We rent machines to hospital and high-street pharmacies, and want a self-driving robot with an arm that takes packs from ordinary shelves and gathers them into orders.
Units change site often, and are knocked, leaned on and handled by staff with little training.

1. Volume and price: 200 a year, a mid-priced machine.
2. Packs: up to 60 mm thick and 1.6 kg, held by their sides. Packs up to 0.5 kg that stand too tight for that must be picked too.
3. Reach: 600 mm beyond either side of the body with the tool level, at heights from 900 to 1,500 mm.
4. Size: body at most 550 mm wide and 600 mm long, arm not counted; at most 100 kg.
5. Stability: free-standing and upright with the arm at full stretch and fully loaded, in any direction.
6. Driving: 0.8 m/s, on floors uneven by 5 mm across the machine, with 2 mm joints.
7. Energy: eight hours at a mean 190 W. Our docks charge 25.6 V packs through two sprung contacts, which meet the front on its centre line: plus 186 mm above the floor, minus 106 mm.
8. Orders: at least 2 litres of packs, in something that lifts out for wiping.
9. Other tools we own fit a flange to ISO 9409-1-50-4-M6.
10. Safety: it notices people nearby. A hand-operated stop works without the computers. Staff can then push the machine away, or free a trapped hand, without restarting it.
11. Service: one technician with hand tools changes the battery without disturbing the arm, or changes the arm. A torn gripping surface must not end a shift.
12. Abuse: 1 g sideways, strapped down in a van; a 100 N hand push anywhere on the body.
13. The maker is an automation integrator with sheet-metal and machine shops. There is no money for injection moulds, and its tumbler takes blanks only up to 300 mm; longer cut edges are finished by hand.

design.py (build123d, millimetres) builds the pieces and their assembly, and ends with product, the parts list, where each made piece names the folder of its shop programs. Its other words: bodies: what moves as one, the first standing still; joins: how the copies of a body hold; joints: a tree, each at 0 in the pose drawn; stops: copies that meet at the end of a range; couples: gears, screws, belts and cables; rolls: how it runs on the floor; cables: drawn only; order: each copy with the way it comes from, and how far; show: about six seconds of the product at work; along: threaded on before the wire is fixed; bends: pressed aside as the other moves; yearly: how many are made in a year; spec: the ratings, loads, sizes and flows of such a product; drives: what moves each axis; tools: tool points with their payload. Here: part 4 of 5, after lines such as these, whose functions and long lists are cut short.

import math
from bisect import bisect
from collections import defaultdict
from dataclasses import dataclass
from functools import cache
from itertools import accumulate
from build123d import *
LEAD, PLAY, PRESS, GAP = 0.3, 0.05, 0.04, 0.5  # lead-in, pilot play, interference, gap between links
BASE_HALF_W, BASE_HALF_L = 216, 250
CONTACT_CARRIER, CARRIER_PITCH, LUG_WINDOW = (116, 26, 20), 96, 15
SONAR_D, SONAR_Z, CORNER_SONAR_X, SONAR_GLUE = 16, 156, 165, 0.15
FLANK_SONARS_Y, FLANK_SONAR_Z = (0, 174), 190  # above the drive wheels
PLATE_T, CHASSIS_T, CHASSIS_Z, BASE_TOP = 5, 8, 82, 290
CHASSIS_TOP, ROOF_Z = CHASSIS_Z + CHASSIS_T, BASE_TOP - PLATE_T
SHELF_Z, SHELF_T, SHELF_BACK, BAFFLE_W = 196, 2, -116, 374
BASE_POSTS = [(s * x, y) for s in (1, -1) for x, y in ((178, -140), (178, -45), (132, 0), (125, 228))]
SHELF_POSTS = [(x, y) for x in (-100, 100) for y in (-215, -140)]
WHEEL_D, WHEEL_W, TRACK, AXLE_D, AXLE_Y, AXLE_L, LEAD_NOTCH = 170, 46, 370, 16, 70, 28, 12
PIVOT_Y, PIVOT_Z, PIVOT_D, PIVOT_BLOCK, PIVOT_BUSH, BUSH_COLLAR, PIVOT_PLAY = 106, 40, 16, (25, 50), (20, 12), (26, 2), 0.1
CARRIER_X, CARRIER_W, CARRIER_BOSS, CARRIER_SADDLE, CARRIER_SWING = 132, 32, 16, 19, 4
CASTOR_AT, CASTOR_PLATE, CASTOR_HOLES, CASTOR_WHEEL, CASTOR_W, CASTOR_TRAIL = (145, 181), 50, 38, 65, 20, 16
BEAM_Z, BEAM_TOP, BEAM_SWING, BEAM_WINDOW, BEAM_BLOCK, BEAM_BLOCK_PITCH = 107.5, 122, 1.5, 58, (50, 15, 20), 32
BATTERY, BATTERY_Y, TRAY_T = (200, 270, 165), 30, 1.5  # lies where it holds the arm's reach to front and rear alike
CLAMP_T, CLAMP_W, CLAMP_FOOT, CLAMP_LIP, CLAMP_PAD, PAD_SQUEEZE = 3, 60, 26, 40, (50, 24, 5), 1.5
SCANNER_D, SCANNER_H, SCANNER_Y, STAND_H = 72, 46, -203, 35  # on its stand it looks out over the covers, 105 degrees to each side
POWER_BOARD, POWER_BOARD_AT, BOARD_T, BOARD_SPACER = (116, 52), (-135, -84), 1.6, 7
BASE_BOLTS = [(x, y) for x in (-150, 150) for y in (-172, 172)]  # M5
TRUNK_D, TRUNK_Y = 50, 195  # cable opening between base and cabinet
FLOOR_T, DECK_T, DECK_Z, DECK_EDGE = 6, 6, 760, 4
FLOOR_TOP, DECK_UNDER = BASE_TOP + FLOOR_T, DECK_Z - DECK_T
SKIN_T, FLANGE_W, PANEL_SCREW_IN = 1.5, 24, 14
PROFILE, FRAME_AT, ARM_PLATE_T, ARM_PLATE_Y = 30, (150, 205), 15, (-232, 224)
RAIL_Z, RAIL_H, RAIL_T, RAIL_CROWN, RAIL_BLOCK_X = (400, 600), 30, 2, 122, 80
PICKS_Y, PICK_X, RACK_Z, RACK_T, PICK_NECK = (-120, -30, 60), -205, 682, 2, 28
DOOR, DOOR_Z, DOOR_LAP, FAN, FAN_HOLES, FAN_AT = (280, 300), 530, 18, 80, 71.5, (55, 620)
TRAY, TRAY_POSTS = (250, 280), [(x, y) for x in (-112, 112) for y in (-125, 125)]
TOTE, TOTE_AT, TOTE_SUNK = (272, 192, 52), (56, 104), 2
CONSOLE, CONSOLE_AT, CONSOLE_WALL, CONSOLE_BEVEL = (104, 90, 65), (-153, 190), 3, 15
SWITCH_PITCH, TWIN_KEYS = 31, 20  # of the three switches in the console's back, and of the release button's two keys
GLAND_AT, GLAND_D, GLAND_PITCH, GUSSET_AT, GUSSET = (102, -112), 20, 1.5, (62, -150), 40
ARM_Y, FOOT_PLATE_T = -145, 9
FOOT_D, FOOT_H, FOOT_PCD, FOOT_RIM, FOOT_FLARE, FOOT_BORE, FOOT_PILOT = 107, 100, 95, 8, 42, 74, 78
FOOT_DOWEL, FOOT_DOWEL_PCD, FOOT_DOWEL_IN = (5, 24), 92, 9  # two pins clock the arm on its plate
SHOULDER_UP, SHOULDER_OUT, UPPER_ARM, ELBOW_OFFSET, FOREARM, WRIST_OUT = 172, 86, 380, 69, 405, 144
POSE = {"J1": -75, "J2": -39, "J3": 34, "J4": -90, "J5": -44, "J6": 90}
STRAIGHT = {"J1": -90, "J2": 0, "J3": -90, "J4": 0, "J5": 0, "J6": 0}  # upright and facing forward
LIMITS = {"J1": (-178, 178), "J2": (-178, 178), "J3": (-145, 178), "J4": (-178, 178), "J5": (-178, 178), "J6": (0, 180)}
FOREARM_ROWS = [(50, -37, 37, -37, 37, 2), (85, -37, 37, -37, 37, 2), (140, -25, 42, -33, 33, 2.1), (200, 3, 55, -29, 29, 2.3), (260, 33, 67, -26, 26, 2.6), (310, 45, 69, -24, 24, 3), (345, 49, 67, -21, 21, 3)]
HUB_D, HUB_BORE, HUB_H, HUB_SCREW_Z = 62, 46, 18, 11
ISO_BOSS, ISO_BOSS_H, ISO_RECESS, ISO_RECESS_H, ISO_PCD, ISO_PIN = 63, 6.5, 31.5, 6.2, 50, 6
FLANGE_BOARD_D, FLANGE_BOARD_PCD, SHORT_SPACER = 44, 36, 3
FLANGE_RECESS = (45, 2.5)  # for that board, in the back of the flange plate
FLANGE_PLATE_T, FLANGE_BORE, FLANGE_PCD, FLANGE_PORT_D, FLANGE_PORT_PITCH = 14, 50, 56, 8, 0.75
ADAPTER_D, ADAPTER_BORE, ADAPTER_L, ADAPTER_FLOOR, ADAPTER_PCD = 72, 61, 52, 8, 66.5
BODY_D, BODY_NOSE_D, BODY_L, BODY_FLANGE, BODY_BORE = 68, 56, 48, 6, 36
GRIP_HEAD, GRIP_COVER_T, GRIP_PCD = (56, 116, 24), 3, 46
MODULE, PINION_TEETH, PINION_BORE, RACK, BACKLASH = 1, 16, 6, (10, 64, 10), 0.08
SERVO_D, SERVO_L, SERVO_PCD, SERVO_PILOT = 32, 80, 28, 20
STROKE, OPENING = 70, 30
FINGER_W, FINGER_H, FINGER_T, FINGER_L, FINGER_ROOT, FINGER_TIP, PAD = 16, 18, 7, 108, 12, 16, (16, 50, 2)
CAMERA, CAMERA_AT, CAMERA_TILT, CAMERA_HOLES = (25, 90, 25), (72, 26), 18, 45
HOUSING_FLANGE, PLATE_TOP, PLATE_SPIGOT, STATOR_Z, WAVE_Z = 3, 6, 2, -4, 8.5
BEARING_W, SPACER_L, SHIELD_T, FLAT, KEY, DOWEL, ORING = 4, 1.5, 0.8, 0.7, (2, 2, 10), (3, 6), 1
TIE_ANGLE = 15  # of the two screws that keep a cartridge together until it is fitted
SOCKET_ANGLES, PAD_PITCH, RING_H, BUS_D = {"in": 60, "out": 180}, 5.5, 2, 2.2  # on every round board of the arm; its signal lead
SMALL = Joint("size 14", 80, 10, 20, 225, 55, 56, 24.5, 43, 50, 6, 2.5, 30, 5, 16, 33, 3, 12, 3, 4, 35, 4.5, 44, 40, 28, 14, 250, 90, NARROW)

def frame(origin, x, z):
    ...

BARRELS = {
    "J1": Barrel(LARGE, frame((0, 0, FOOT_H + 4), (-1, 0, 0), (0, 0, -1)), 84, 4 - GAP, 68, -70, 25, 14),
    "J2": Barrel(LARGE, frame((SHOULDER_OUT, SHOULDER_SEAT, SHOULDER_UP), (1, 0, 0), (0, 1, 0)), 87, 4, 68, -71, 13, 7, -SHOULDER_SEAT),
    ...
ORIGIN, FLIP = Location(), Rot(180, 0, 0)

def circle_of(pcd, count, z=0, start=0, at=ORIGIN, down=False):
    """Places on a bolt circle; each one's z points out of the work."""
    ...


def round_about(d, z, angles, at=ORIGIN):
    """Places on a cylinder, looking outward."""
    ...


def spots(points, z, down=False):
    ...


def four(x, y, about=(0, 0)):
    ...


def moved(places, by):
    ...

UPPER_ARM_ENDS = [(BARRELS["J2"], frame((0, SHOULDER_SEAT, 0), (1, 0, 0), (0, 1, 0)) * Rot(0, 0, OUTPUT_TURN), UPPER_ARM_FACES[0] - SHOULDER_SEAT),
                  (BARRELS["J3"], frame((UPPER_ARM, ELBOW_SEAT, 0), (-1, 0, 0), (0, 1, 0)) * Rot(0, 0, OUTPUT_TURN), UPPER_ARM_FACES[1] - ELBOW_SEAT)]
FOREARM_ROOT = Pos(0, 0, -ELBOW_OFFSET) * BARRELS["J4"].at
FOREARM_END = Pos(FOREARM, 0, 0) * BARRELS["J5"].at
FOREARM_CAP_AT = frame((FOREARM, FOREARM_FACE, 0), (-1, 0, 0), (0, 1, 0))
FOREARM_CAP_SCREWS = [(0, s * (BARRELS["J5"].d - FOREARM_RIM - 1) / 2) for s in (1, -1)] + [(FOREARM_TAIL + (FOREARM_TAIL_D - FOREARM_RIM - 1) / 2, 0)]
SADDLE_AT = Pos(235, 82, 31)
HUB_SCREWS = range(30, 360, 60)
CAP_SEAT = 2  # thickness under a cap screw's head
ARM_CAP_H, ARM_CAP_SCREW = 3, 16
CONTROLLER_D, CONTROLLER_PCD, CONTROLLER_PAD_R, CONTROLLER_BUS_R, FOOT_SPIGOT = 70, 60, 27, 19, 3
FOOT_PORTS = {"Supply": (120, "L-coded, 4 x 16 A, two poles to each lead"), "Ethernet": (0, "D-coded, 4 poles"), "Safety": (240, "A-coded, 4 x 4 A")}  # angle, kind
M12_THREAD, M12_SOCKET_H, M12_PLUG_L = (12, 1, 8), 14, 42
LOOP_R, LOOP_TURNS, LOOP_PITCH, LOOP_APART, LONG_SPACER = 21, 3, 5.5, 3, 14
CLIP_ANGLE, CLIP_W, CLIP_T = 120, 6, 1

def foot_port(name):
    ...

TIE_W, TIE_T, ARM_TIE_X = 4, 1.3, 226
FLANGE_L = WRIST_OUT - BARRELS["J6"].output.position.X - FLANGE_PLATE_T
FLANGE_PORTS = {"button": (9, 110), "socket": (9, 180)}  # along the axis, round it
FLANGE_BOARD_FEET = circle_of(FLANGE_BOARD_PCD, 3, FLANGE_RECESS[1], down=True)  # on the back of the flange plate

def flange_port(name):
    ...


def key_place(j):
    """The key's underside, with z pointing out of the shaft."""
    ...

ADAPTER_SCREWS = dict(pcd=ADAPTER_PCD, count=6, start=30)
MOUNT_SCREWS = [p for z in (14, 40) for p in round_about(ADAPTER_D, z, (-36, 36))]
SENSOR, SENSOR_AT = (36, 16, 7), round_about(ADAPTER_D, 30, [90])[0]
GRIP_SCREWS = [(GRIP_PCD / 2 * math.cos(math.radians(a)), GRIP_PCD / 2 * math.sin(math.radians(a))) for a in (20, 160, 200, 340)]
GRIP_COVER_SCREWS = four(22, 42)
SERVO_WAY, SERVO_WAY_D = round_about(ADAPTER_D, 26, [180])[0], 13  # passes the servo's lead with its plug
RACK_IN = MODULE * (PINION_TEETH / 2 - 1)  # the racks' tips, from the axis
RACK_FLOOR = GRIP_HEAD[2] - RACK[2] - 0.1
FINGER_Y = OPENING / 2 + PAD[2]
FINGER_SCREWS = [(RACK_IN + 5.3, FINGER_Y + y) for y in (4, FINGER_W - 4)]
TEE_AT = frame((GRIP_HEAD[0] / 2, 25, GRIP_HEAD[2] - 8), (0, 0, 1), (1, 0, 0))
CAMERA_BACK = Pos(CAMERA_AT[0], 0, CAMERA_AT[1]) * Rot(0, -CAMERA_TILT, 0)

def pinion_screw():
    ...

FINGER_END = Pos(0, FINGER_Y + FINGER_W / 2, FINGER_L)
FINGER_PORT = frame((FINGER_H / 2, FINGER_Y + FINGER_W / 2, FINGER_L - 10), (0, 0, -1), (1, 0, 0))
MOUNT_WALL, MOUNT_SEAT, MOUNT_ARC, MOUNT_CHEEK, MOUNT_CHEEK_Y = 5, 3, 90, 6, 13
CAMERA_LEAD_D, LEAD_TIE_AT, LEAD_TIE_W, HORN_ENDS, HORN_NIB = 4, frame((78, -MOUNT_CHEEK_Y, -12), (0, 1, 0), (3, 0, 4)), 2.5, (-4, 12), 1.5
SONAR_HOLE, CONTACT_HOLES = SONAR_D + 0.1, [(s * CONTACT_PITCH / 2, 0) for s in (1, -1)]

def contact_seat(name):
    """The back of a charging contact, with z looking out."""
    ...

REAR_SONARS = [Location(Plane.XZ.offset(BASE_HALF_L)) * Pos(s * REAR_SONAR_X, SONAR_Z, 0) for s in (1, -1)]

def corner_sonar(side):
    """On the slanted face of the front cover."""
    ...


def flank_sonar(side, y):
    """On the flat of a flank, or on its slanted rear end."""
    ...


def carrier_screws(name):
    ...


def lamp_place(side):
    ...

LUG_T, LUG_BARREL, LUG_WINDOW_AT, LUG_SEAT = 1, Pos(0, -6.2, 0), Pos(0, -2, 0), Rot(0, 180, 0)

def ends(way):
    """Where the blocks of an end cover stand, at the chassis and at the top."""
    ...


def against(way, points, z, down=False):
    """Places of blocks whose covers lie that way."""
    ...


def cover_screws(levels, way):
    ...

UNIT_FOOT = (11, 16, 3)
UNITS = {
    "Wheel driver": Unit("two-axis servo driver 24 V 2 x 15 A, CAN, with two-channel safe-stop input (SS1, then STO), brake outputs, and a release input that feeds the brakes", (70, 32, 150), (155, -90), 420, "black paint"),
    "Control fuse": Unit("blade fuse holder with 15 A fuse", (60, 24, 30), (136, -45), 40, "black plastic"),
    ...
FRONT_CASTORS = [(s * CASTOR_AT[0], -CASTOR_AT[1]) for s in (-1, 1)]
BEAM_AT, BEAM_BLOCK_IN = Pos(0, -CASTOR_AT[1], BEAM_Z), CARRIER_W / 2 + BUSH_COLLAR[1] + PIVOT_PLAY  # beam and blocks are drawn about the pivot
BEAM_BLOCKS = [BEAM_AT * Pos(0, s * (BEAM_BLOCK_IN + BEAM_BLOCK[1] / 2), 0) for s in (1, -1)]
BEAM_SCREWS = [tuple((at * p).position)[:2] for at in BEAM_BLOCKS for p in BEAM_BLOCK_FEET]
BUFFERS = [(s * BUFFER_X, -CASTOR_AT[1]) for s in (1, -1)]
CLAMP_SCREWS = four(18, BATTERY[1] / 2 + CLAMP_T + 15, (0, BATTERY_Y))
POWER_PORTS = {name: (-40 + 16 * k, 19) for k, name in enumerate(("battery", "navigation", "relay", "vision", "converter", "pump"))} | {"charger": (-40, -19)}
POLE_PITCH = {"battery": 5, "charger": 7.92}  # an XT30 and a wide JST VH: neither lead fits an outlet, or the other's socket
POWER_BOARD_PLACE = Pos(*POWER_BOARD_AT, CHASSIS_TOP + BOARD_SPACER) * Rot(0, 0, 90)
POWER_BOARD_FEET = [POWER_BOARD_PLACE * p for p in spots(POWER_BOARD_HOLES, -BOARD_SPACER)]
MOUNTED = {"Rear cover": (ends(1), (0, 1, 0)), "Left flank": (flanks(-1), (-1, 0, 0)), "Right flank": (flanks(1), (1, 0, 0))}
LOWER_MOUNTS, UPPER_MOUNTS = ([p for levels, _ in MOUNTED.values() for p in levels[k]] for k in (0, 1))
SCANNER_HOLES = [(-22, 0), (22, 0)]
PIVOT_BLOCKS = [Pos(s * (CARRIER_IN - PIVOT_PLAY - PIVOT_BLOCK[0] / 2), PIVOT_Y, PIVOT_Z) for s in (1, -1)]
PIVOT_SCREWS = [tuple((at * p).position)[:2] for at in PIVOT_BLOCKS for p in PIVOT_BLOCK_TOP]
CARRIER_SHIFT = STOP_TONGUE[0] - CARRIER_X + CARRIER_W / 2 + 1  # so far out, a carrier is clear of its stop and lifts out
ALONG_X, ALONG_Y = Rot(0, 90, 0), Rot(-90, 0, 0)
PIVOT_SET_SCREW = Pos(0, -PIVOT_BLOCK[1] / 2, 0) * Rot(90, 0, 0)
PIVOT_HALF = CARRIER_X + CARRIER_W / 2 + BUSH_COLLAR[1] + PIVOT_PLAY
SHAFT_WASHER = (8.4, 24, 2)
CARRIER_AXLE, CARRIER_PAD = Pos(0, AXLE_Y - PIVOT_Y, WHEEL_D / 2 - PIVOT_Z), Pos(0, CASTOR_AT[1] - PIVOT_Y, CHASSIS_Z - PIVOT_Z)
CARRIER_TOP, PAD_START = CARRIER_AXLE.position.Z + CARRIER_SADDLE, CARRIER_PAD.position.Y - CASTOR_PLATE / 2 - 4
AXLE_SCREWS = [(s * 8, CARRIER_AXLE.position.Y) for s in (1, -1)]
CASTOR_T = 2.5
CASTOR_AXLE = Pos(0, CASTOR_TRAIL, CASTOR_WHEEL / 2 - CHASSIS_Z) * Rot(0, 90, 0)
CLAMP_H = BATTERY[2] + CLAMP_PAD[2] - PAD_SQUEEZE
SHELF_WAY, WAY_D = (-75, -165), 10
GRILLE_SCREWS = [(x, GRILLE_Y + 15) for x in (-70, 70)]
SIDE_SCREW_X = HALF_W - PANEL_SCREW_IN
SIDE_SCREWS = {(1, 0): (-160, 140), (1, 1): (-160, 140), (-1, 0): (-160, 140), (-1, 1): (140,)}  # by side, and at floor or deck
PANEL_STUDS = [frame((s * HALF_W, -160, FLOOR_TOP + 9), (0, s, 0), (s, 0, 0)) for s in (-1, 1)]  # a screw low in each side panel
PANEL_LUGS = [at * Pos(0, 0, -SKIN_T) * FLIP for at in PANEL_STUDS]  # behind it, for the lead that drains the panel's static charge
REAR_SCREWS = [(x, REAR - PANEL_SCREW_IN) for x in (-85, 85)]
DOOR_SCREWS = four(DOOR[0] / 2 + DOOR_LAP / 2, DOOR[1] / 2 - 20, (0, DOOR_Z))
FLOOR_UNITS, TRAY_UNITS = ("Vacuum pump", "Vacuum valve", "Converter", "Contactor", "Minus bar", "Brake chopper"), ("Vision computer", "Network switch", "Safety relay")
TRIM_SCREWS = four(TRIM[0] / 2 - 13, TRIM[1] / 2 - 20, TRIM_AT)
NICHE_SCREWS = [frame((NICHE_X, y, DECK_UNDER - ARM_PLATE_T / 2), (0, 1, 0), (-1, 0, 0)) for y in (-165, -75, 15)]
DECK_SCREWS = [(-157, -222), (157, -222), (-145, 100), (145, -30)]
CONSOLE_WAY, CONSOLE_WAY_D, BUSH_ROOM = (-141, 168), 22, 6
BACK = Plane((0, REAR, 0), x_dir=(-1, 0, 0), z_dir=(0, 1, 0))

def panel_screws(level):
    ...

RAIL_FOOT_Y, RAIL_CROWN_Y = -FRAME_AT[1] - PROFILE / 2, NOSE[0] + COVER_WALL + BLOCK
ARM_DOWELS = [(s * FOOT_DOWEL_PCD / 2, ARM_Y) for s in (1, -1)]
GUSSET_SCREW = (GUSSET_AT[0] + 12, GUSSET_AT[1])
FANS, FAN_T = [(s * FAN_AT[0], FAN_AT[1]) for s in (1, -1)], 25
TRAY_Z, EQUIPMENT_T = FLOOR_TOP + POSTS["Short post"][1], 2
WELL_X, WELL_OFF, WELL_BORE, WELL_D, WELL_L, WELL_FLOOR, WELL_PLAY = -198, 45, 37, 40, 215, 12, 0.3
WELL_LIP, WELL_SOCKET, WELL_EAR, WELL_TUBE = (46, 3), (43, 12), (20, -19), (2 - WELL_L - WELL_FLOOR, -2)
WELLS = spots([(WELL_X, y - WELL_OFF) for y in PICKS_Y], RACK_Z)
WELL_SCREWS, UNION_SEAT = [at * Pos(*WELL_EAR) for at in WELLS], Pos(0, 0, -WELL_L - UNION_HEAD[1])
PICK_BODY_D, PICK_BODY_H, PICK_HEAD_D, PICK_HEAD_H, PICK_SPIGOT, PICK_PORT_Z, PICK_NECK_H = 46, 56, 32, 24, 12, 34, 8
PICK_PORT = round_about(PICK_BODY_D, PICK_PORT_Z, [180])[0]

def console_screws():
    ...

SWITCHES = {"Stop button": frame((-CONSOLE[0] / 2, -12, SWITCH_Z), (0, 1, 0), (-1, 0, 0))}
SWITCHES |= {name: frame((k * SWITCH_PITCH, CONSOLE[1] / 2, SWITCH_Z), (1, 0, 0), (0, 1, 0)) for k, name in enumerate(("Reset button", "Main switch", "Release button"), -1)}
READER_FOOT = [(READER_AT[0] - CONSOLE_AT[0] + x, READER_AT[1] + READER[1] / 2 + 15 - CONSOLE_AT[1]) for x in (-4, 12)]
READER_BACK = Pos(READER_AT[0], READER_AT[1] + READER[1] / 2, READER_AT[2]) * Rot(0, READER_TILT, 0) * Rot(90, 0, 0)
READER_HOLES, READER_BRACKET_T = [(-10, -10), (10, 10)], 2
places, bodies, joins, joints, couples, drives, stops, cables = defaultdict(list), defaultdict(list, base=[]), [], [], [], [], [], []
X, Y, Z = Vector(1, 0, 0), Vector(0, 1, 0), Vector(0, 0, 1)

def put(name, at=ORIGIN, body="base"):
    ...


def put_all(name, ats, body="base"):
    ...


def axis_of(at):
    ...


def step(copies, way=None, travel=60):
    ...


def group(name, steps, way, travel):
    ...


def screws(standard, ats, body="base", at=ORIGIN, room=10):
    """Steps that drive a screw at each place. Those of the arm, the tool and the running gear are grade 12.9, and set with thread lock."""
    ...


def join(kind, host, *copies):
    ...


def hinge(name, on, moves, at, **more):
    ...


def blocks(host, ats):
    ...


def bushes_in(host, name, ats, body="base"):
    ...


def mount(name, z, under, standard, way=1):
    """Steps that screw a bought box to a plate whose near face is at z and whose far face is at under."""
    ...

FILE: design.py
def castor(at, host):
    k = len(places["Castor plate"]) + 1
    swivel, wheel = f"castor {k}", f"castor wheel {k}"
    parts = [put("Castor plate", at, host), put("Castor fork", at, swivel), put("Castor wheel", at * CASTOR_AXLE, wheel)]
    hinge(swivel, host, swivel, at * Pos(0, 0, -7))
    hinge(wheel, swivel, wheel, at * CASTOR_AXLE)
    return [step(parts, -Z, 30), *screws("ISO7380 M5x12", spots(four(CASTOR_HOLES / 2, CASTOR_HOLES / 2), -CASTOR_T, True), host, at)]


ROCKERS = {"right": 1, "left": -1}


def front_axle():
    """The beam is pinned between its blocks aside; their screws then draw it down on the buffers."""
    body, pivot = "castor beam", BEAM_AT * ALONG_Y
    beam, bushes = put("Castor beam", BEAM_AT, body), put_all("Pivot bush", moved([pivot, pivot * FLIP], CARRIER_W / 2), body)
    buffers, (rear, front) = put_all("Beam buffer", spots(BUFFERS, CHASSIS_TOP)), put_all("Beam block", BEAM_BLOCKS)
    join("press", beam, *bushes)
    hinge(body, "base", body, pivot, range=[-BEAM_SWING, BEAM_SWING], holds_by="load")
    stops.extend({"joint": body, "at": k * BEAM_SWING, "between": [beam, "Chassis-1"]} for k in (1, -1))
    steps = [step(beam), step(bushes[0], Y, 20), step(bushes[1], -Y, 20), step(put("Beam pin", pivot), Y, 70), step(rear, Y, 20), step(front, -Y, 20),
             *screws("ISO4026 M6x12", moved(BEAM_BLOCKS, (PIVOT_D - PLAY) / 2 + 12))]
    order = [step(buffers, Z, 20), *group(body, steps, Z, 130), *screws("ISO4762 M6x20", spots(BEAM_SCREWS, CHASSIS_Z, True))]
    return order + [s for at in spots(FRONT_CASTORS, CHASSIS_Z) for s in castor(at, body)]


def running_gear():
    """Two rockers on one shaft, and the front castors' beam: the robot's weight presses all six wheels to an uneven floor."""
    order, shaft = [], Pos(0, PIVOT_Y, PIVOT_Z) * ALONG_X
    pivots = {side: Pos(s * CARRIER_X, PIVOT_Y, PIVOT_Z) for side, s in ROCKERS.items()}
    for side, s in ROCKERS.items():
        rocker, at = f"{side} rocker", pivots[side]
        carrier, bushes = put("Wheel carrier", at, rocker), put_all("Pivot bush", [at * Rot(0, 90 * k, 0) * Pos(0, 0, CARRIER_W / 2) for k in (1, -1)], rocker)
        join("press", carrier, *bushes)
        # It swings only where the floor rises or falls under its wheels.
        hinge(rocker, "base", rocker, at * ALONG_X, range=[-CARRIER_SWING, CARRIER_SWING], holds_by="load")
        stops.extend({"joint": rocker, "at": k * CARRIER_SWING, "between": [carrier, "Chassis-1"]} for k in (1, -1))
        order += [{"group": rocker, "steps": [step(carrier), step(bushes[0], X, 20), step(bushes[1], -X, 20)]},
                  {"put": ["@" + rocker], "path": [[s * CARRIER_SHIFT, 0, 0], [s * CARRIER_SHIFT, 0, 90]]}]
    order += [step(put_all("Pivot block", PIVOT_BLOCKS), -Z, 30), *screws("ISO10642 M8x25", spots(PIVOT_SCREWS, CHASSIS_TOP)), step(put("Pivot shaft", shaft), X, 2 * PIVOT_HALF + 10)]
    order += screws("ISO4026 M6x12", [at * PIVOT_SET_SCREW * Pos(0, 0, (PIVOT_D - PLAY - PIVOT_BLOCK[1]) / 2 + 12) for at in PIVOT_BLOCKS])
    for (side, s), end in zip(ROCKERS.items(), (shaft, shaft * FLIP)):
        rocker, wheel, at = f"{side} rocker", f"{side} wheel", pivots[side]
        hub = Pos(s * TRACK / 2, AXLE_Y, WHEEL_D / 2) * Rot(0, 0, 90 - 90 * s) * ALONG_X * Rot(0, 0, 180)
        motor = [put("Hub stator", hub, rocker), put("Hub wheel", hub, wheel)]
        hinge(wheel, rocker, wheel, Pos(hub.position) * ALONG_X)
        drives.append({"joint": wheel, "by": motor, "rated": 6, "peak": 16, "speed": 680, "brake": True})
        order += [step(put("Shaft washer", end * Pos(0, 0, PIVOT_HALF)), X * s, 10), *screws("ISO7380 M8x16", [end * Pos(0, 0, PIVOT_HALF + SHAFT_WASHER[2])])]
        order += [step(motor, X * s, 40), *screws("ISO4026 M6x12", spots(AXLE_SCREWS, CARRIER_TOP), rocker, at), *castor(at * CARRIER_PAD, rocker)]
    return order + front_axle()


def charging_contact(name, way):
    """The lead's lug is screwed straight to the brass, so no plastic lies in the joint that carries the current."""
    seat = contact_seat(name)
    steps = [step(put("Contact carrier", seat)), step(put(name, seat), -Y, 20), *screws("ISO7380 M4x25", spots(CONTACT_HOLES, -CONTACT_CARRIER[2], True), at=seat),
             step(put("Ring lug", seat * LUG_SEAT), Y, 30), *screws("ISO7380 M4x6", [LUG_SEAT * Pos(0, 0, LUG_T)], at=seat, room=25)]
    return group(name.lower(), steps, way, 30)


BATTERY_PLACE = Pos(0, BATTERY_Y, CHASSIS_TOP + TRAY_T)


def battery_clamp(end):
    at = BATTERY_PLACE * Rot(0, 0, 90 - 90 * end)
    clamp, pad = put("Battery clamp", at), put("Clamp pad", at * Pos(0, (BATTERY[1] - CLAMP_LIP) / 2 - 4, CLAMP_H))
    join("glue", clamp, pad)
    feet = [p for p in CLAMP_SCREWS if (p[1] - BATTERY_Y) * end > 0]
    return group(f"clamp {end}", [step(clamp), step(pad, -Z, 10)], Y if end > 0 else Z, 140) + screws("ISO7380 M5x12", spots(feet, CHASSIS_TOP + TRAY_T + CLAMP_T))


def cover_mounts(level, z):
    return step(put_all("Cover mount", [at for levels, way in MOUNTED.values() for at in against(way, levels[level], z)]), -Z, 20)


def build_base():
    order = [step(put("Chassis", Pos(0, 0, CHASSIS_Z)))]
    order += [step(put_all("Base post", spots(BASE_POSTS, CHASSIS_TOP)) + put_all("Short post", spots(SHELF_POSTS, CHASSIS_TOP)), Z), *charging_contact("Lower contact", Z)]
    order += screws("ISO4762 M6x20", spots(BASE_POSTS, CHASSIS_Z, True)) + screws("ISO4762 M5x20", spots(SHELF_POSTS + carrier_screws("Lower contact"), CHASSIS_Z, True))
    order += [cover_mounts(0, CHASSIS_Z), *screws("ISO10642 M4x16", spots(LOWER_MOUNTS, CHASSIS_TOP))]
    order += mount("Wheel driver", CHASSIS_TOP, CHASSIS_Z, "ISO7380 M4x16") + mount("Control fuse", CHASSIS_TOP, CHASSIS_Z, "ISO7380 M4x16")
    order += [*running_gear(), step(put("Battery tray", Pos(0, BATTERY_Y, CHASSIS_TOP)), Z, 220), *battery_clamp(-1)]
    order += [step(put_all("Board spacer", POWER_BOARD_FEET), Z), step(put("Power board", POWER_BOARD_PLACE), Z, 220)]
    order += screws("ISO4762 M2.5x16", moved(POWER_BOARD_FEET, BOARD_SPACER + BOARD_T))

    top, scanner = SHELF_Z + SHELF_T, Pos(0, SCANNER_Y, 0)
    shelf = [step(put("Scanner shelf", Pos(0, 0, SHELF_Z))), bushes_in("Scanner shelf-1", "Shelf bush", spots([SHELF_WAY], top))]
    shelf += [step(put("Scanner stand", scanner * Pos(0, 0, top)), Z), step(put("Laser scanner", scanner * Pos(0, 0, top + STAND_H)), Z)]
    shelf += screws("ISO4762 M4x45", spots(SCANNER_HOLES, SHELF_Z, True), at=scanner) + mount("Navigation computer", SHELF_Z, top, "ISO7380 M4x8", -1)
    shelf += charging_contact("Upper contact", -Z) + screws("ISO7380 M5x16", spots(carrier_screws("Upper contact"), top))
    order += group("shelf", shelf, Z, 130) + screws("ISO7380 M5x12", spots(SHELF_POSTS, top))

    front = put("Front cover")
    guides, lamps = [put("Left light guide"), put("Right light guide")], put_all("Lamp", [lamp_place(s) * FLIP * Pos(0, 0, -1) for s in (-1, 1)])
    sonar = put("Ultrasonic sensor", Location(Plane.XZ.offset(BASE_HALF_L)) * Pos(0, SONAR_Z, 0))
    corners = {s: put("Ultrasonic sensor", corner_sonar(s) * Pos(0, 0, SONAR_GLUE)) for s in (1, -1)}
    join("glue", front, *guides, sonar, *corners.values())
    for guide, lamp in zip(guides, lamps):
        join("glue", guide, lamp)
    steps = [step(front), step(guides, Y, 30), step(lamps, Y, 20), step(sonar, -Y, 30), *(step(c, axis_of(corner_sonar(s)), 30) for s, c in corners.items())]
    low, high = ends(-1)
    steps += [step(blocks(front, against(-Y, low, CHASSIS_TOP, True) + against(-Y, high, SHELF_Z)), Y, 60)]
    order += group("front", steps, -Y, 90) + screws("ISO7380 M4x12", spots(high, top)) + screws("ISO7380 M4x25", spots(low, CHASSIS_Z, True), room=35)

    roof = [step(put("Top plate", Pos(0, 0, ROOF_Z))), cover_mounts(1, ROOF_Z), *screws("ISO10642 M4x12", spots(UPPER_MOUNTS, BASE_TOP))]
    roof += [bushes_in("Top plate-1", "Trunk bush", [Pos(0, TRUNK_Y, BASE_TOP)])]
    return order + group("roof", roof, Z, 60) + screws("ISO10642 M6x16", spots(BASE_POSTS, BASE_TOP))


def close_base():
    """Battery, rear cover and flanks go on, and come off, with the rest standing."""
    order = [step(put("Battery", BATTERY_PLACE), Y, 380), *battery_clamp(1)]
    for name, (levels, way) in MOUNTED.items():
        at = Rot(0, 0, 180 * (name == "Rear cover"))
        cover = put(name, at)
        if name == "Rear cover":
            sonars = put_all("Ultrasonic sensor", [at * p for p in REAR_SONARS])
            join("glue", cover, *sonars)
            order += group("rear", [step(cover), step(sonars, way, 30)], way, 90)
        else:
            seats = [flank_sonar(way[0], y) for y in FLANK_SONARS_Y]
            sonars = put_all("Ultrasonic sensor", seats)
            join("glue", cover, *sonars)
            order += group(name.lower(), [step(cover), *(step(c, axis_of(p), 30) for c, p in zip(sonars, seats))], way, 90)
        order += screws("ISO7380 M4x10", cover_screws(levels, way))
    return order


def with_nuts(name, ats):
    """A bent panel with its clinch nuts pressed in."""
    sheet, by_way = put(name), defaultdict(list)
    for at in ats:
        by_way[tuple(round(v) for v in axis_of(at))].append(put("Clinch nut", at))
    join("press", sheet, *(c for nuts in by_way.values() for c in nuts))
    return [step(sheet), *(step(nuts, way, 10) for way, nuts in by_way.items())]


def build_cabinet():
    rail_feet = [Pos(s * FRAME_AT[0], RAIL_FOOT_Y, z) * Rot(90, 0, 0) for z in RAIL_Z for s in (1, -1)]
    steps = [step(put("Cabinet floor", Pos(0, 0, BASE_TOP))), step(put_all("Frame post", spots(four(*FRAME_AT), FLOOR_TOP)) + put_all("Short post", spots(TRAY_POSTS, FLOOR_TOP)), Z)]
    steps += screws("ISO10642 M8x20", spots(four(*FRAME_AT), BASE_TOP, True)) + screws("ISO10642 M5x16", spots(TRAY_POSTS, BASE_TOP, True))
    for name in FLOOR_UNITS:
        steps += [step(put(name, Pos(*UNITS[name].at, FLOOR_TOP)), Z), *screws("ISO7380 M4x8", spots(UNITS[name].screws, FLOOR_TOP + UNIT_FOOT[2]))]
    steps += [step(put("Grille"), Z, 20), *screws("ISO7380 M4x6", spots(GRILLE_SCREWS, FLOOR_TOP + SKIN_T))]
    nuts = put_all("Slot nut", rail_feet)
    steps += [step(nuts[:2], Z, 360), step(nuts[2:], Z, 160), step(put_all("Panel rail", [Pos(0, 0, z) for z in RAIL_Z]), -Y, 30), *screws("ISO7380 M5x10", moved(rail_feet, RAIL_T))]
    flange_nuts = lambda low, high: spots(low, FLOOR_TOP + SKIN_T) + spots(high, DECK_UNDER - SKIN_T, True)
    for name, side, stud, lug in zip(("Left panel", "Right panel"), (-1, 1), PANEL_STUDS, PANEL_LUGS):
        sheet = with_nuts(name, flange_nuts(*([(side * SIDE_SCREW_X, y) for y in SIDE_SCREWS[side, level]] for level in (0, 1))))
        sheet += [*screws("ISO7380 M4x10", [stud]), step(put("Ring lug", lug), -X * side, 30), step(put("Lock nut", lug * Pos(0, 0, LUG_T)), -X * side, 30)]
        steps += group(name.lower(), sheet, X * side, 55)
    steps += group("rear panel", with_nuts("Rear panel", flange_nuts(REAR_SCREWS, REAR_SCREWS) + [Location(BACK) * p for p in spots(DOOR_SCREWS, -SKIN_T, True)]), Y, 90)
    steps += screws("ISO10642 M4x10", spots(panel_screws(0), BASE_TOP, True))
    front, seats = put("Front panel"), [Pos(s * RAIL_BLOCK_X, RAIL_CROWN_Y, z) * Rot(-90, 0, 0) for z in RAIL_Z for s in (1, -1)]
    steps += group("front panel", [step(front), step(blocks(front, seats), Y, 70)], -Y, 80) + screws("ISO7380 M4x12", moved(seats, RAIL_T))
    order = group("cabinet", steps, Z, 40) + screws("ISO4762 M5x12", spots(BASE_BOLTS, FLOOR_TOP))

    top = TRAY_Z + EQUIPMENT_T
    tray = [step(put("Equipment tray", Pos(0, 0, TRAY_Z)))] + [s for name in TRAY_UNITS for s in mount(name, top, TRAY_Z, "ISO7380 M4x8")]
    order += group("tray", tray, Z, 360) + screws("ISO7380 M5x12", spots(TRAY_POSTS, top))
    order += [step(put("Arm plate", Pos(0, 0, DECK_UNDER - ARM_PLATE_T)), Z, 30), *screws("ISO10642 M8x30", spots(four(*FRAME_AT), DECK_UNDER))]
    dowels = put_all("Foot dowel", spots(ARM_DOWELS, DECK_UNDER - FOOT_DOWEL_IN))
    join("press", "Arm plate-1", *dowels)
    order += [step(dowels, Z, 20)]
    order += [bushes_in("Arm plate-1", "Console bush", spots([CONSOLE_WAY], DECK_UNDER))]
    order += [step(put("Niche"), -X, 80), step(put("Pick rack"), -X, 80), *screws("ISO7380 M4x12", moved(NICHE_SCREWS, SKIN_T + RACK_T))]

    at = Pos(*CONSOLE_AT, DECK_Z)
    console = [step(put("Console", at))]
    for name, p in SWITCHES.items():
        way = axis_of(p)
        console += [step(put(name, at * p), way, 40), step(put("Switch nut", at * p * Pos(0, 0, -CONSOLE_WALL - 4)), -way, 32)]
    reader = [step(put("Reader bracket")), step(put("Code reader", READER_BACK), -Y, 20), *screws("ISO7380 M3x6", spots(READER_HOLES, -READER_BRACKET_T, True), at=READER_BACK)]
    console += group("reader", reader, Z, 30) + screws("TAPPING 2.9x9.5", spots(READER_FOOT, CONSOLE[2] + READER_BRACKET_T), at=at)
    deck = [step(put("Deck", Pos(0, 0, DECK_UNDER))), *group("console", console, Z, 30), *screws("TAPPING 2.9x16", spots(console_screws(), DECK_UNDER, True))]
    order += group("deck", deck, Z, 30) + screws("ISO10642 M4x10", spots(panel_screws(1), DECK_Z)) + screws("ISO10642 M4x12", spots(DECK_SCREWS, DECK_Z))
    order += [step(put("Trim frame", Pos(0, 0, DECK_Z)), Z, 20), *screws("ISO7380 M4x16", spots(TRIM_SCREWS, DECK_Z + SKIN_T))]
    return order

def close_cabinet():
    door = [step(put("Service door", Location(BACK))), step(put_all("Fan", [Location(BACK) * p for p in spots(FANS, 0)]), -Y, 20)]
    corners = [p for fan in FANS for p in four(FAN_HOLES / 2, FAN_HOLES / 2, fan)]
    door += screws("ISO7380 M4x35", spots(corners, SKIN_T), at=Location(BACK)) + [step(put_all("Lock nut", [Location(BACK) * p for p in spots(corners, -FAN_T, True)]), -Y, 15)]
    return group("door", door, Y, 50) + screws("ISO7380 M4x6", spots(DOOR_SCREWS, SKIN_T), at=Location(BACK))


def dress_deck():
    gland, tote_at = put("Sleeve gland", Pos(*GLAND_AT, DECK_UNDER)), Pos(*TOTE_AT, DECK_Z - TOTE_SUNK)
    tote, trim = put("Tote", tote_at), put("Edge trim", tote_at * Pos(0, (SKIN_T - TOTE[1]) / 2, TOTE[2]))
    join("clamp", tote, trim)
    join("rests", "Deck-1", tote)
    order = [step(gland, Z, 20), step(put("Corner bracket", Pos(*GUSSET_AT, DECK_UNDER)), Z, 20), *screws("ISO7380 M5x12", spots([GUSSET_SCREW], DECK_UNDER + 4))]
    order += group("tote", [step(tote), step(trim, Z, 15)], Z, 20)
    for k, at in enumerate(WELLS):
        tube, mouth, floor = (put(name, at) for name in ("Hose well", "Well mouth", "Well floor"))
        join("glue", tube, mouth, floor)
        steps = [step(floor), step(put("Hose union", at * UNION_SEAT), Z, 35), step(put("Union nut", at * Pos(0, 0, -WELL_L - WELL_FLOOR)), -Z, 25), step(tube, Z, 20), step(mouth, Z, 20)]
        order += group(f"well {k + 1}", steps, Z, WELL_L + 110)
    order += screws("ISO7380 M3x6", moved(WELL_SCREWS, WELL_LIP[1]))
    for k, y in enumerate(PICKS_Y):
        at = Pos(PICK_X, y, RACK_Z)
        body, head = put("Pick body", at), put("Pick head", at * Pos(0, 0, PICK_BODY_H))
        join("press", body, head)
        join("rests", "Pick rack-1", body)
        steps = [step(body), step(head, Z, 20), step(put("Pick stem", at * Pos(0, 0, -PICK_NECK_H)), -Z, 20), step(put("Tube elbow M5", at * PICK_PORT * Rot(0, 0, 90)), -X, 15)]
        order += [{"group": f"pick {k + 1}", "steps": steps}, {"put": [f"@pick {k + 1}"], "path": [[0, 0, 15], [-80, 0, 15]]}]
    return order


DECK_AXIS = Pos(0, ARM_Y, DECK_UNDER + FOOT_PLATE_T)
LINKS = {"base": DECK_AXIS * Rot(0, 0, STRAIGHT["J1"]), "shoulder": DECK_AXIS * Rot(0, 0, POSE["J1"])}
LINKS["upper arm"] = LINKS["shoulder"] * Pos(SHOULDER_OUT, 0, SHOULDER_UP) * Rot(0, POSE["J2"] - 90, 0)
LINKS["elbow"] = LINKS["upper arm"] * Pos(UPPER_ARM, 0, 0) * Rot(0, POSE["J3"] + 90, 0)
LINKS["forearm"] = LINKS["elbow"] * Pos(0, 0, ELBOW_OFFSET) * Rot(POSE["J4"], 0, 0)
LINKS["wrist"] = LINKS["forearm"] * Pos(FOREARM, 0, 0) * Rot(0, POSE["J5"], 0)
LINKS["flange"] = LINKS["wrist"] * BARRELS["J6"].output * Rot(0, 0, POSE["J6"])
TOOL = LINKS["flange"] * Pos(0, 0, FLANGE_L + FLANGE_PLATE_T)
GRIP = TOOL * Pos(0, 0, ADAPTER_L + BODY_L)
# Each axis: the link that holds its stator, the link on its output, and the cartridge's frame in that link.
AXES = {
    "J1": ("shoulder", "base", BARRELS["J1"].at),
    "J2": ("shoulder", "upper arm", UPPER_ARM_ENDS[0][1]),
    "J3": ("elbow", "upper arm", UPPER_ARM_ENDS[1][1]),
    "J4": ("elbow", "forearm", FOREARM_ROOT),
    "J5": ("wrist", "forearm", FOREARM_END),
    "J6": ("wrist", "flange", Pos(0, 0, -SMALL.face)),
}


def frames_of(axis):
    host, driven, there = AXES[axis]
    return host, driven, LINKS[host] * BARRELS[axis].at, LINKS[driven] * there


TIE_PLACE, FLANGE_BOARD_PLACE = frames_of("J6")[2] * Pos(0, 0, 7), LINKS["flange"] * Pos(0, 0, FLANGE_L + FLANGE_RECESS[1] - SHORT_SPACER) * FLIP


def cartridge(axis):
    """Builds one joint aside, and screws it into its casting."""
    j, rotor = BARRELS[axis].joint, f"{axis} rotor"
    r, (host, driven, fixed, out) = j.rear, frames_of(axis)
    up = axis_of(fixed)
    at = lambda z: fixed * Pos(0, 0, z)
    sized = lambda name, where=fixed, body=host: put(f"{name} {j.name}", where, body)
    shared = lambda name, where, body=host: put(f"{name} {r.name}", where, body)
    bearing = lambda number, z, inner, outer: [put(f"Bearing {number} inner ring", at(z), inner), put(f"Bearing {number} outer ring", at(z), outer)]

    housing, stator, plate, seal = sized("Motor housing"), sized("Stator"), sized("Bearing plate"), shared("Shaft seal", at(HOUSING_FLANGE))
    shaft, magnets, key = sized("Motor shaft", fixed, rotor), sized("Rotor", fixed, rotor), put("Rotor key", fixed * key_place(j), rotor)
    front, rear = (bearing(r.bearing, z, rotor, host) for z in (-PLATE_SPIGOT, j.wall_z - BEARING_W))
    inside = bearing(r.tube_bearing, j.shaft_end, driven, rotor)
    gear = [sized("Circular spline"), sized("Flexspline", out, driven), sized("Wave generator", fixed, rotor)]
    tube, flange = sized("Output shaft", out, driven), sized("Output flange", out, driven)
    dowel = put("Joint dowel", circle_of(j.out_pcd, 1, j.face - DOWEL[1] / 2, 90, out)[0], driven)
    brake = [shared("Brake", at(j.back - r.brake_h)), shared("Brake disc", at(j.back - r.brake_h), rotor)]
    disc, ring = shared("Code disc", at(j.magnet_z), rotor), shared("Output magnet ring", out * Pos(0, 0, j.magnet_z), driven)
    outward = axis in ("J2", "J4", "J6")  # the leads that pass this shaft go on toward the tool
    board, slip_ring = shared("Drive board", at(j.board_z) * FLIP), []
    if axis == "J6":  # with other tools it turns too far for leads to twist
        case, core = put("Slip ring case", at(j.magnet_z), driven), put("Slip ring core", at(j.magnet_z), host)
        clamp, slip_ring = put("Slip ring grommet", at(j.board_top) * FLIP, host), [step([case, core], -up, 35)]
        join("glue", tube, case)
        join("press", clamp, core)
    else:
        clamp = shared("Lead clamp", at(j.board_top) * FLIP * Rot(0, 0, SOCKET_ANGLES["out" if outward else "in"]))
    join("snap", board, clamp)
    join("press", housing, stator)
    join("press", plate, seal)
    join("press", shaft, front[0], rear[0], inside[1], gear[2])
    join("press", flange, dowel, tube)
    join("glue", shaft, disc)
    join("glue", tube, ring)

    spindle = [step(shaft), step(key, axis_of(fixed * key_place(j)), 10), step(magnets, -up, 60), step(shared("Rotor spacer", at(j.wall_z), rotor), -up, 35),
               step(rear, -up, 30), step(front, up, 25), step(inside, -up, 10)]
    steps = [step(housing), step(stator, up, 40), *group(f"{axis} spindle", spindle, up, 65), *group(f"{axis} plate", [step(plate), step(seal, up, 10)], up, 25),
             step(sized("Gear O-ring", at(PLATE_TOP + 0.4 * ORING)), up, 15), step(gear, up, 20),
             *screws(f"ISO4762 M{j.fix_m}x{j.tie_length}", circle_of(j.fix_pcd, 2, j.tie_length + 0.3, TIE_ANGLE), host, fixed),
             step(shared("Flange O-ring", at(j.spline_top - 0.4 * ORING), driven), up, 10), *group(f"{axis} output", [step(flange), step(tube, -up, 15), step(dowel, up, 10)], up, 100),
             *screws("ISO10642 M3x8", circle_of(j.out_pcd, 2, j.face, 30), driven, out),
             step(brake, -up, 30), step(shared("Shield", at(j.shield_z)), -up, 20), step(disc, -up, 15), step(ring, -up, 15), *slip_ring,
             step(put_all("Board spacer", circle_of(r.pcd, 3, j.board_z, at=fixed), host), -up, 15), step(board, -up, 15), step(clamp, -up, 8),
             *screws(f"ISO4762 M2.5x{r.screw_length}", circle_of(r.pcd, 3, j.board_top, down=True), host, fixed)]

    parent, child = (host, driven) if outward else (driven, host)
    # The range is the arm's own, but for J6, which this tool's cable loop keeps to half a turn. On this cabinet, and with tool and sleeve, the controller keeps it inside that.
    turned, about = POSE[axis] - STRAIGHT[axis], fixed * FLIP if axis == "J1" else fixed
    hinge(axis, parent, child, about * Pos(0, 0, -j.gear_top if axis == "J1" else j.gear_top), range=[v - turned for v in LIMITS[axis]])
    hinge(rotor, host, rotor, about)
    couples.append({"follows": rotor, "drive": axis, "ratio": j.ratio if child == host else -j.ratio, "between": [gear[2], gear[1]], "unit": True})
    drives.append({"joint": axis, "by": [stator, magnets], "rated": j.rated, "peak": j.peak, "speed": j.speed, "brake": True})
    return group(f"{axis} cartridge", steps, up, 80) + screws(f"ISO4762 M{j.fix_m}x{j.fix_length}", circle_of(j.fix_pcd, j.fix_n, j.fix_seat), host, fixed)


def bolt_output(axis, room=25):
    j, (_, driven, _, out) = BARRELS[axis].joint, frames_of(axis)
    return screws(f"ISO4762 M{j.out_m}x{j.out_length}", circle_of(j.out_pcd, 6, j.face + j.bulkhead_t), driven, out, room)


def trim_ring(axis):
    host, _, fixed, _ = frames_of(axis)
    ring = put("Elbow ring" if axis == "J4" else "Wrist ring", fixed * Pos(0, 0, BARRELS[axis].mouth), host)
    join("press", f"Circular spline {SMALL.name}-{len(places['Circular spline ' + SMALL.name])}", ring)
    return step(ring, axis_of(fixed), 25)


def build_arm():
    up = {axis: axis_of(frames_of(axis)[2]) for axis in AXES}
    foot_at = LINKS["base"]
    shoulder = [step(put("Shoulder", LINKS["shoulder"], "shoulder")), *cartridge("J1"), *cartridge("J2")]
    foot, label = put("Foot", foot_at), put("Name plate", foot_at)
    join("glue", foot, label)
    shoulder += [step(foot, -Z, 45), *bolt_output("J1", 70), step(label, -Y, 20)]
    under, holes = foot_at * Pos(0, 0, -FOOT_PLATE_T), circle_of(CONTROLLER_PCD, 3, FOOT_SPIGOT, CLIP_ANGLE, foot_at)
    post, *others = moved(holes, BOARD_SPACER + BOARD_T)
    controller = [step(put("Foot plate", under)), step([put(f"{name} socket", under * foot_port(name)) for name in FOOT_PORTS], -Z, 20),
                  step(put_all("Board spacer", holes), Z, 10), step(put("Controller board", foot_at * Pos(0, 0, FOOT_SPIGOT + BOARD_SPACER)), Z, 10), *screws("ISO4762 M2.5x16", others),
                  step(put("Long spacer", post), Z, 10), step(put("Lead clip", post * Pos(0, 0, LONG_SPACER)), Z, 10), *screws("ISO4762 M2.5x30", moved([post], LONG_SPACER + 2 * CLIP_T))]
    shoulder += group("controller", controller, -Z, 40) + screws("ISO10642 M3x16", circle_of(FOOT_PCD - 5, 2, -FOOT_PLATE_T, down=True), at=foot_at)
    order = group("shoulder", shoulder, Z, 30)
    for p in circle_of(FOOT_PCD, 4, FOOT_RIM, 45):
        bolt = screws("ISO4762 M6x30", [p], at=foot_at)[0]["put"]
        order.append({"put": bolt, "path": [[0, 0, 70], [math.copysign(160, (foot_at * p).position.X), 0, 70]]})
    # One of these bolts lies under the shoulder. It is tightened last: with the plugs in, the release button lets J1 be swung aside.
    plugs = [put(f"{name} plug", under * foot_port(name) * Pos(0, 0, M12_SOCKET_H)) for name in FOOT_PORTS]
    order.append({"put": plugs, "path": [[0, 0, -120], [0, 450, -120]]})  # through the service door

    order += [step(put("Upper arm", LINKS["upper arm"], "upper arm"), up["J2"], 45), *bolt_output("J2")]
    elbow = [step(put("Elbow", LINKS["elbow"], "elbow")), *cartridge("J3"), *cartridge("J4"), trim_ring("J4")]
    root = LINKS["forearm"] * FOREARM_ROOT
    elbow += [step(put("Forearm hub", root * Pos(0, 0, SMALL.face), "forearm"), up["J4"], 15), *bolt_output("J4")]
    order += group("elbow", elbow, -up["J3"], 45) + bolt_output("J3")
    order += [step(put("Forearm", LINKS["forearm"], "forearm"), up["J4"], 45)]
    order += screws("ISO10642 M4x12", round_about(2 * FOREARM_ROWS[0][4] - 1.6, SMALL.face + HUB_SCREW_Z, HUB_SCREWS), "forearm", root)
    wrist, tie = put("Wrist", LINKS["wrist"], "wrist"), put("Cable tie", TIE_PLACE, "wrist")
    join("tie", wrist, tie)
    order += group("wrist", [step(wrist), {"put": [tie], "in_place": "tied"}, *cartridge("J5"), trim_ring("J5"), *cartridge("J6"), trim_ring("J6")], -up["J5"], 30) + bolt_output("J5")

    at = LINKS["flange"]
    housing, ports = put("Flange housing", at, "flange"), [put("Wrist button", at * flange_port("button"), "flange"), put("Tool socket", at * flange_port("socket"), "flange")]
    order += [step(housing, up["J6"], 15), *bolt_output("J6"), *(step(c, axis_of(at * flange_port(name)), 20) for c, name in zip(ports, FLANGE_PORTS))]
    feet = [at * Pos(0, 0, FLANGE_L) * p for p in FLANGE_BOARD_FEET]
    plate = [step(put("Flange plate", at * Pos(0, 0, FLANGE_L), "flange")), step(put_all("Short spacer", feet, "flange"), -up["J6"], 10),
             step(put("Flange board", FLANGE_BOARD_PLACE, "flange"), -up["J6"], 10), *screws("ISO4762 M2.5x10", moved(feet, SHORT_SPACER + BOARD_T), "flange")]
    order += group("flange plate", plate, up["J6"], 25) + screws("ISO4762 M2.5x12", circle_of(FLANGE_PCD, 4, FLANGE_L + 7, 22.5), "flange", at)

    for axis in ("J1", "J2", "J3", "J4", "J5"):
        b, host = BARRELS[axis], AXES[axis][0]
        seam = LINKS[host] * b.seam
        order += [step(put(f"{axis} cap", seam, host), axis_of(seam), 20), *screws("ISO4762 M2x6", moved(b.cap_screws, CAP_SEAT), host, seam)]
    for name, axis in (("Shoulder cap", "J2"), ("Elbow cap", "J3")):
        j = BARRELS[axis].joint
        wall = frames_of(axis)[3] * Pos(0, 0, j.face + j.bulkhead_t)
        order += [step(put(name, wall, "upper arm"), up[axis], 25), *screws(f"ISO4762 M2.5x{ARM_CAP_SCREW}", circle_of(j.out_pcd, 2, ARM_CAP_SCREW - 4, 150), "upper arm", wall)]
    lid, saddle = LINKS["forearm"] * FOREARM_CAP_AT, LINKS["upper arm"] * SADDLE_AT
    order += [step(put("Forearm cap", lid, "forearm"), up["J5"], 20), *screws("ISO4762 M2x6", spots(FOREARM_CAP_SCREWS, CAP_SEAT), "forearm", lid, 15)]
    order += [{"put": [put("Arm tie", LINKS["upper arm"], "upper arm")], "in_place": "tied"}]
    join("tie", "Upper arm-1", "Arm tie-1")
    return order + [step(put("Sleeve saddle", saddle, "upper arm"), axis_of(saddle), 15), *screws("ISO7380 M4x8", [Pos(0, 0, 4)], "upper arm", saddle)]


FINGERS = {"near finger": GRIP, "far finger": GRIP * Rot(0, 0, 180)}
FINGER_Z = RACK_FLOOR + 0.05 + RACK[2]
PAD_Z = FINGER_L - PAD[1] / 2 - 2
LEAD_TIE = TOOL * LEAD_TIE_AT
MM_A_DEGREE = math.pi * MODULE * PINION_TEETH / 360


def build_tool():
    on, ahead = "flange", axis_of(TOOL)
    dowel = put("Tool dowel", TOOL * Pos(ISO_PCD / 2, 0, -5.5), on)
    join("press", "Flange plate-1", dowel)
    order = [step(dowel, ahead, 15), step(put("Tool adapter", TOOL, on), ahead, 20), *screws("ISO4762 M6x14", circle_of(ISO_PCD, 4, ADAPTER_FLOOR, 45), on, TOOL, 50)]
    order += [bushes_in("Tool adapter-1", "Adapter bush", [TOOL * SERVO_WAY], on)]
    body_at = TOOL * Pos(0, 0, ADAPTER_L)
    order += [step(put("Gripper body", body_at, on), ahead, 15), *screws("ISO4762 M2.5x10", circle_of(z=BODY_FLANGE, **ADAPTER_SCREWS), on, body_at, 40)]

    servo, pinion = [put("Servo", GRIP, on), put("Servo shaft", GRIP, "pinion")], put("Pinion", GRIP, "pinion")
    drive = [step(servo), step(pinion, ahead, 25), *screws("ISO4026 M4x4", [pinion_screw()], "pinion", GRIP)]
    head = [step(put("Gripper head", GRIP, on)), *group("servo", drive, -ahead, 30), *screws("ISO4762 M3x10", circle_of(SERVO_PCD, 2, 6, 90), on, GRIP, 20)]
    # The servo's lead is fed in through the bush while the adapter is open. It reaches out of the body's nose, and is plugged in there.
    head += [step(put("Servo plug", GRIP * Pos(0, 0, -SERVO_L), on), -ahead, 10)]
    join("snap", servo[0], "Servo plug-1")
    order += group("gripper head", head, ahead, 100) + screws("ISO4762 M3x12", spots(GRIP_SCREWS, 6), on, GRIP, 20)
    racks = [put("Rack", at * Pos(0, 0, RACK_FLOOR + 0.05), name) for name, at in FINGERS.items()]
    cover = put("Gripper cover", GRIP * Pos(0, 0, GRIP_HEAD[2]), on)
    order += [step(racks, ahead, 20), step(cover, ahead, 10), *screws("ISO10642 M3x8", spots(GRIP_COVER_SCREWS, GRIP_HEAD[2] + GRIP_COVER_T), on, GRIP)]
    shut, wide = -OPENING / 2, (STROKE - OPENING) / 2
    hinge("grip", on, "pinion", GRIP * Pos(0, 0, RACK_FLOOR), range=[shut / MM_A_DEGREE, wide / MM_A_DEGREE])
    drives.append({"joint": "grip", "by": servo, "rated": 1.2, "peak": 2, "speed": 290, "brake": True})
    for (name, grip), rack in zip(FINGERS.items(), racks):
        at, side = grip * Pos(0, 0, FINGER_Z), axis_of(grip * Rot(-90, 0, 0))
        finger, pad = put("Finger", at, name), put("Finger pad", at * frame((0, FINGER_Y, PAD_Z), (1, 0, 0), (0, -1, 0)), name)
        join("glue", finger, pad)
        steps = [step(finger), step(pad, -side, 10), step(put("Suction cup", at * FINGER_END, name), ahead, 10), step(put("Tube elbow M3", at * FINGER_PORT, name), axis_of(at * FINGER_PORT), 10)]
        order += group(name, steps, ahead, 15) + screws("ISO4762 M3x20", spots(FINGER_SCREWS, FINGER_ROOT), name, at)
        joints.append({"name": name, "type": "slide", "on": on, "moves": name, "at": list((at * Pos(RACK_IN + RACK[0] / 2, 0, -RACK[2] / 2)).position), "axis": list(side), "range": [shut, wide]})
        couples.append({"follows": name, "drive": "grip", "ratio": MM_A_DEGREE, "between": [rack, pinion]})
        stops.extend({"joint": name, "at": end, "between": [finger, cover]} for end in (shut, wide))

    back = TOOL * CAMERA_BACK
    order += [step(put("Camera mount", TOOL, on), axis_of(TOOL * Rot(0, 90, 0)), 20), *screws("ISO7380 M3x8", moved(MOUNT_SCREWS, MOUNT_SEAT), on, TOOL)]
    order += [step(put("Camera", back, on), axis_of(back), 15), *screws("ISO7380 M3x8", spots([(0, s * CAMERA_HOLES / 2) for s in (1, -1)], -MOUNT_WALL, True), on, back)]
    order += [step(put("Vacuum sensor", TOOL * SENSOR_AT, on), axis_of(TOOL * SENSOR_AT), 10), *screws("ISO7380 M3x12", spots([(-12, 0), (12, 0)], SENSOR[2]), on, TOOL * SENSOR_AT)]
    join("tie", "Camera mount-1", "Lead tie-1")
    return order + [step(put("Tube branch", GRIP * TEE_AT, on), axis_of(GRIP * TEE_AT), 10), {"put": [put("Lead tie", LEAD_TIE, on)], "in_place": "tied"}]


SLEEVE_LOOPS = [(118, -110, 1221), (86, -160, 1252), (39, -160, 1250), (-4, -135, 1252), (-52, -120, 1264), (-92, -120, 1300), (-108, -135, 1358), (-94, -160, 1403), (-55, -210, 1426),
                (-18, -270, 1410), (4, -330, 1362), (10, -365, 1316), (-3, -375, 1266), (-8, -370, 1230), (11, -355, 1186), (50, -335, 1162), (84, -320, 1185), (96, -315, 1230)]
SLEEVE_TIES = (7, 8, 12, 16)  # the points of its loops where a tie keeps the sleeve wrapped
# Beyond the wrist's tie the camera's cable and the hose hang side by side in a loop, behind the ways of tool socket and camera mount.
# It is long enough for the half turn of J6 that this tool needs, and is drawn in the middle of it
WRIST_LOOP = [(11, -49, -43), (13, -66, -34), (14, -84, -38), (15, -98, -51), (16, -102, -70), (18, -96, -88), (21, -81, -100), (26, -62, -103), (32, -45, -98)]


def tie_sleeve():
    for k in SLEEVE_TIES:
        before, at, after = (Vector(p) for p in SLEEVE_LOOPS[k - 1:k + 2])
        place = Location(Plane(at, z_dir=(at - before).normalized() + (after - at).normalized())) * Pos(0, 0, -TIE_W / 2)
        yield {"put": [put("Sleeve tie", place, "forearm")], "in_place": "tied"}


order = build_base() + build_cabinet() + dress_deck() + close_base() + build_arm() + build_tool() + [*tie_sleeve()] + close_cabinet()


# ================================================================ cables and hoses
RED_WIRE, BLACK_WIRE, GREY_WIRE, HOSE = "#b3261e plastic", "black rubber", "grey plastic", "#141416 plastic"
BEND = 3.3  # radius, in diameters
TUBE_BOW = [(33, 27, 53), (25, 35, 68), (20, 35, 77)]  # the near finger's tube bows outward, which is its slack at both ends of the stroke


def on(body, at, *points):
    return [(body, (at * Pos(*p)).position) for p in points]


def inboard(*points):
    return [("base", Vector(p)) for p in points]


def laid(d, corners):
    """Stations of a cable that runs straight between corners and bends round each."""
    points, stations = [p for _, p in corners], []
    ways = [(b - a).normalized() for a, b in zip(points, points[1:])]
    for k, (body, p) in enumerate(corners):
        before, after = ways[max(k - 1, 0)], ways[min(k, len(ways) - 1)]
        legs = [(points[i] - p).length / (1 if i in (0, len(ways)) else 2) for i in (k - 1, k + 1) if 0 <= i <= len(ways)]
        reach = min(BEND * d * math.tan(math.radians(before.get_angle(after)) / 2), *legs)
        for q, way in ((p - before * reach, before), (p + after * reach, after)):
            if not stations or (q - stations[-1][1]).length > 0.5:
                stations.append((body, q, way))
    return stations


def hanging(points):
    """Stations of a cable that hangs in a curve through points."""
    ways = [(b[1] - a[1]).normalized() for a, b in zip(points, points[1:])]
    return [(body, p, (ways[max(k - 1, 0)] + ways[min(k, len(ways) - 1)]).normalized()) for k, (body, p) in enumerate(points)]


def cable(d, finish, stations):
    cables.append({"d": d, "finish": finish, "through": [[body, list(p), list(way)] for body, p, way in stations]})


def wire(d, finish, *points):
    cable(d, finish, laid(d, inboard(*points)))


def pair(d, *points, apart=Z):
    for side, finish in ((1, RED_WIRE), (-1, BLACK_WIRE)):
        wire(d, finish, *(Vector(p) + apart * (side * d) for p in points))


def port(name, way, along=0, out=18):
    """A socket in the side of a bought box, and the point before it."""
    at, size = places[name][0], Vector(UNITS[name].size)
    face = (at * Pos(0, 0, size.Z / 2)).position + way * (abs(way.dot(size)) / 2) + (Y if way.X else X) * along
    return [face, face + way * out]


OVER_BATTERY, ALLEY_X = 272, 111  # cables cross the base above the battery, and run forward beside it, clear of its way out


def terminal(name, pole=0, z=OVER_BATTERY):
    x, y = POWER_PORTS[name]
    socket = (POWER_BOARD_PLACE * Pos(x + pole * POLE_PITCH.get(name, 0) / 2, y, BOARD_T)).position
    return [socket, Vector(socket.X, socket.Y, z)]


def trunk(k, high):
    """One of sixteen ways up through the opening between base and cabinet."""
    return [(9 * (k % 4 - 1.5), TRUNK_Y + 9 * (k // 4 - 1.5), z) for z in (OVER_BATTERY, high)]


def alley(side, z, front, rear=200):
    """From the top of the base's rear to its front."""
    return [(side * ALLEY_X, rear, OVER_BATTERY), (side * ALLEY_X, rear, z), (side * ALLEY_X, front, z)]


def to_wheel_driver(k, high, along):
    """From the cabinet down way k, and over the battery to the top of the wheel driver."""
    end = port("Wheel driver", Z, along)[0]
    return [*trunk(k, high)[::-1], (80 + along, -20, OVER_BATTERY), (end.X, end.Y, OVER_BATTERY), end]


def to_arm(name, aside=0):
    """Up into one of the plugs under the arm's foot."""
    return [p for _, p in on("base", places[f"{name} plug"][0], (0, aside, M12_PLUG_L + 50), (0, aside, M12_PLUG_L))]


def riser(k, low=560, high=778):
    """One of eight ways up into the console."""
    x, y, _ = (Pos(*CONSOLE_WAY) * Rot(0, 0, 360 / 7 * k) * Pos(6 * (k > 0), 0)).position
    return [(x, y, low), (x, y, high)]


def from_switch(name, k, low, aside=0):
    at = Pos(*CONSOLE_AT, DECK_Z) * SWITCHES[name]
    turn = [(0, 0, -43), (SWITCH_PITCH, 0, -43)] if name == "Reset button" else [(aside, 0, -48)]
    return [(at * Pos(p)).position for p in ((aside, 0, -32), *turn)] + riser(k, low)[::-1]
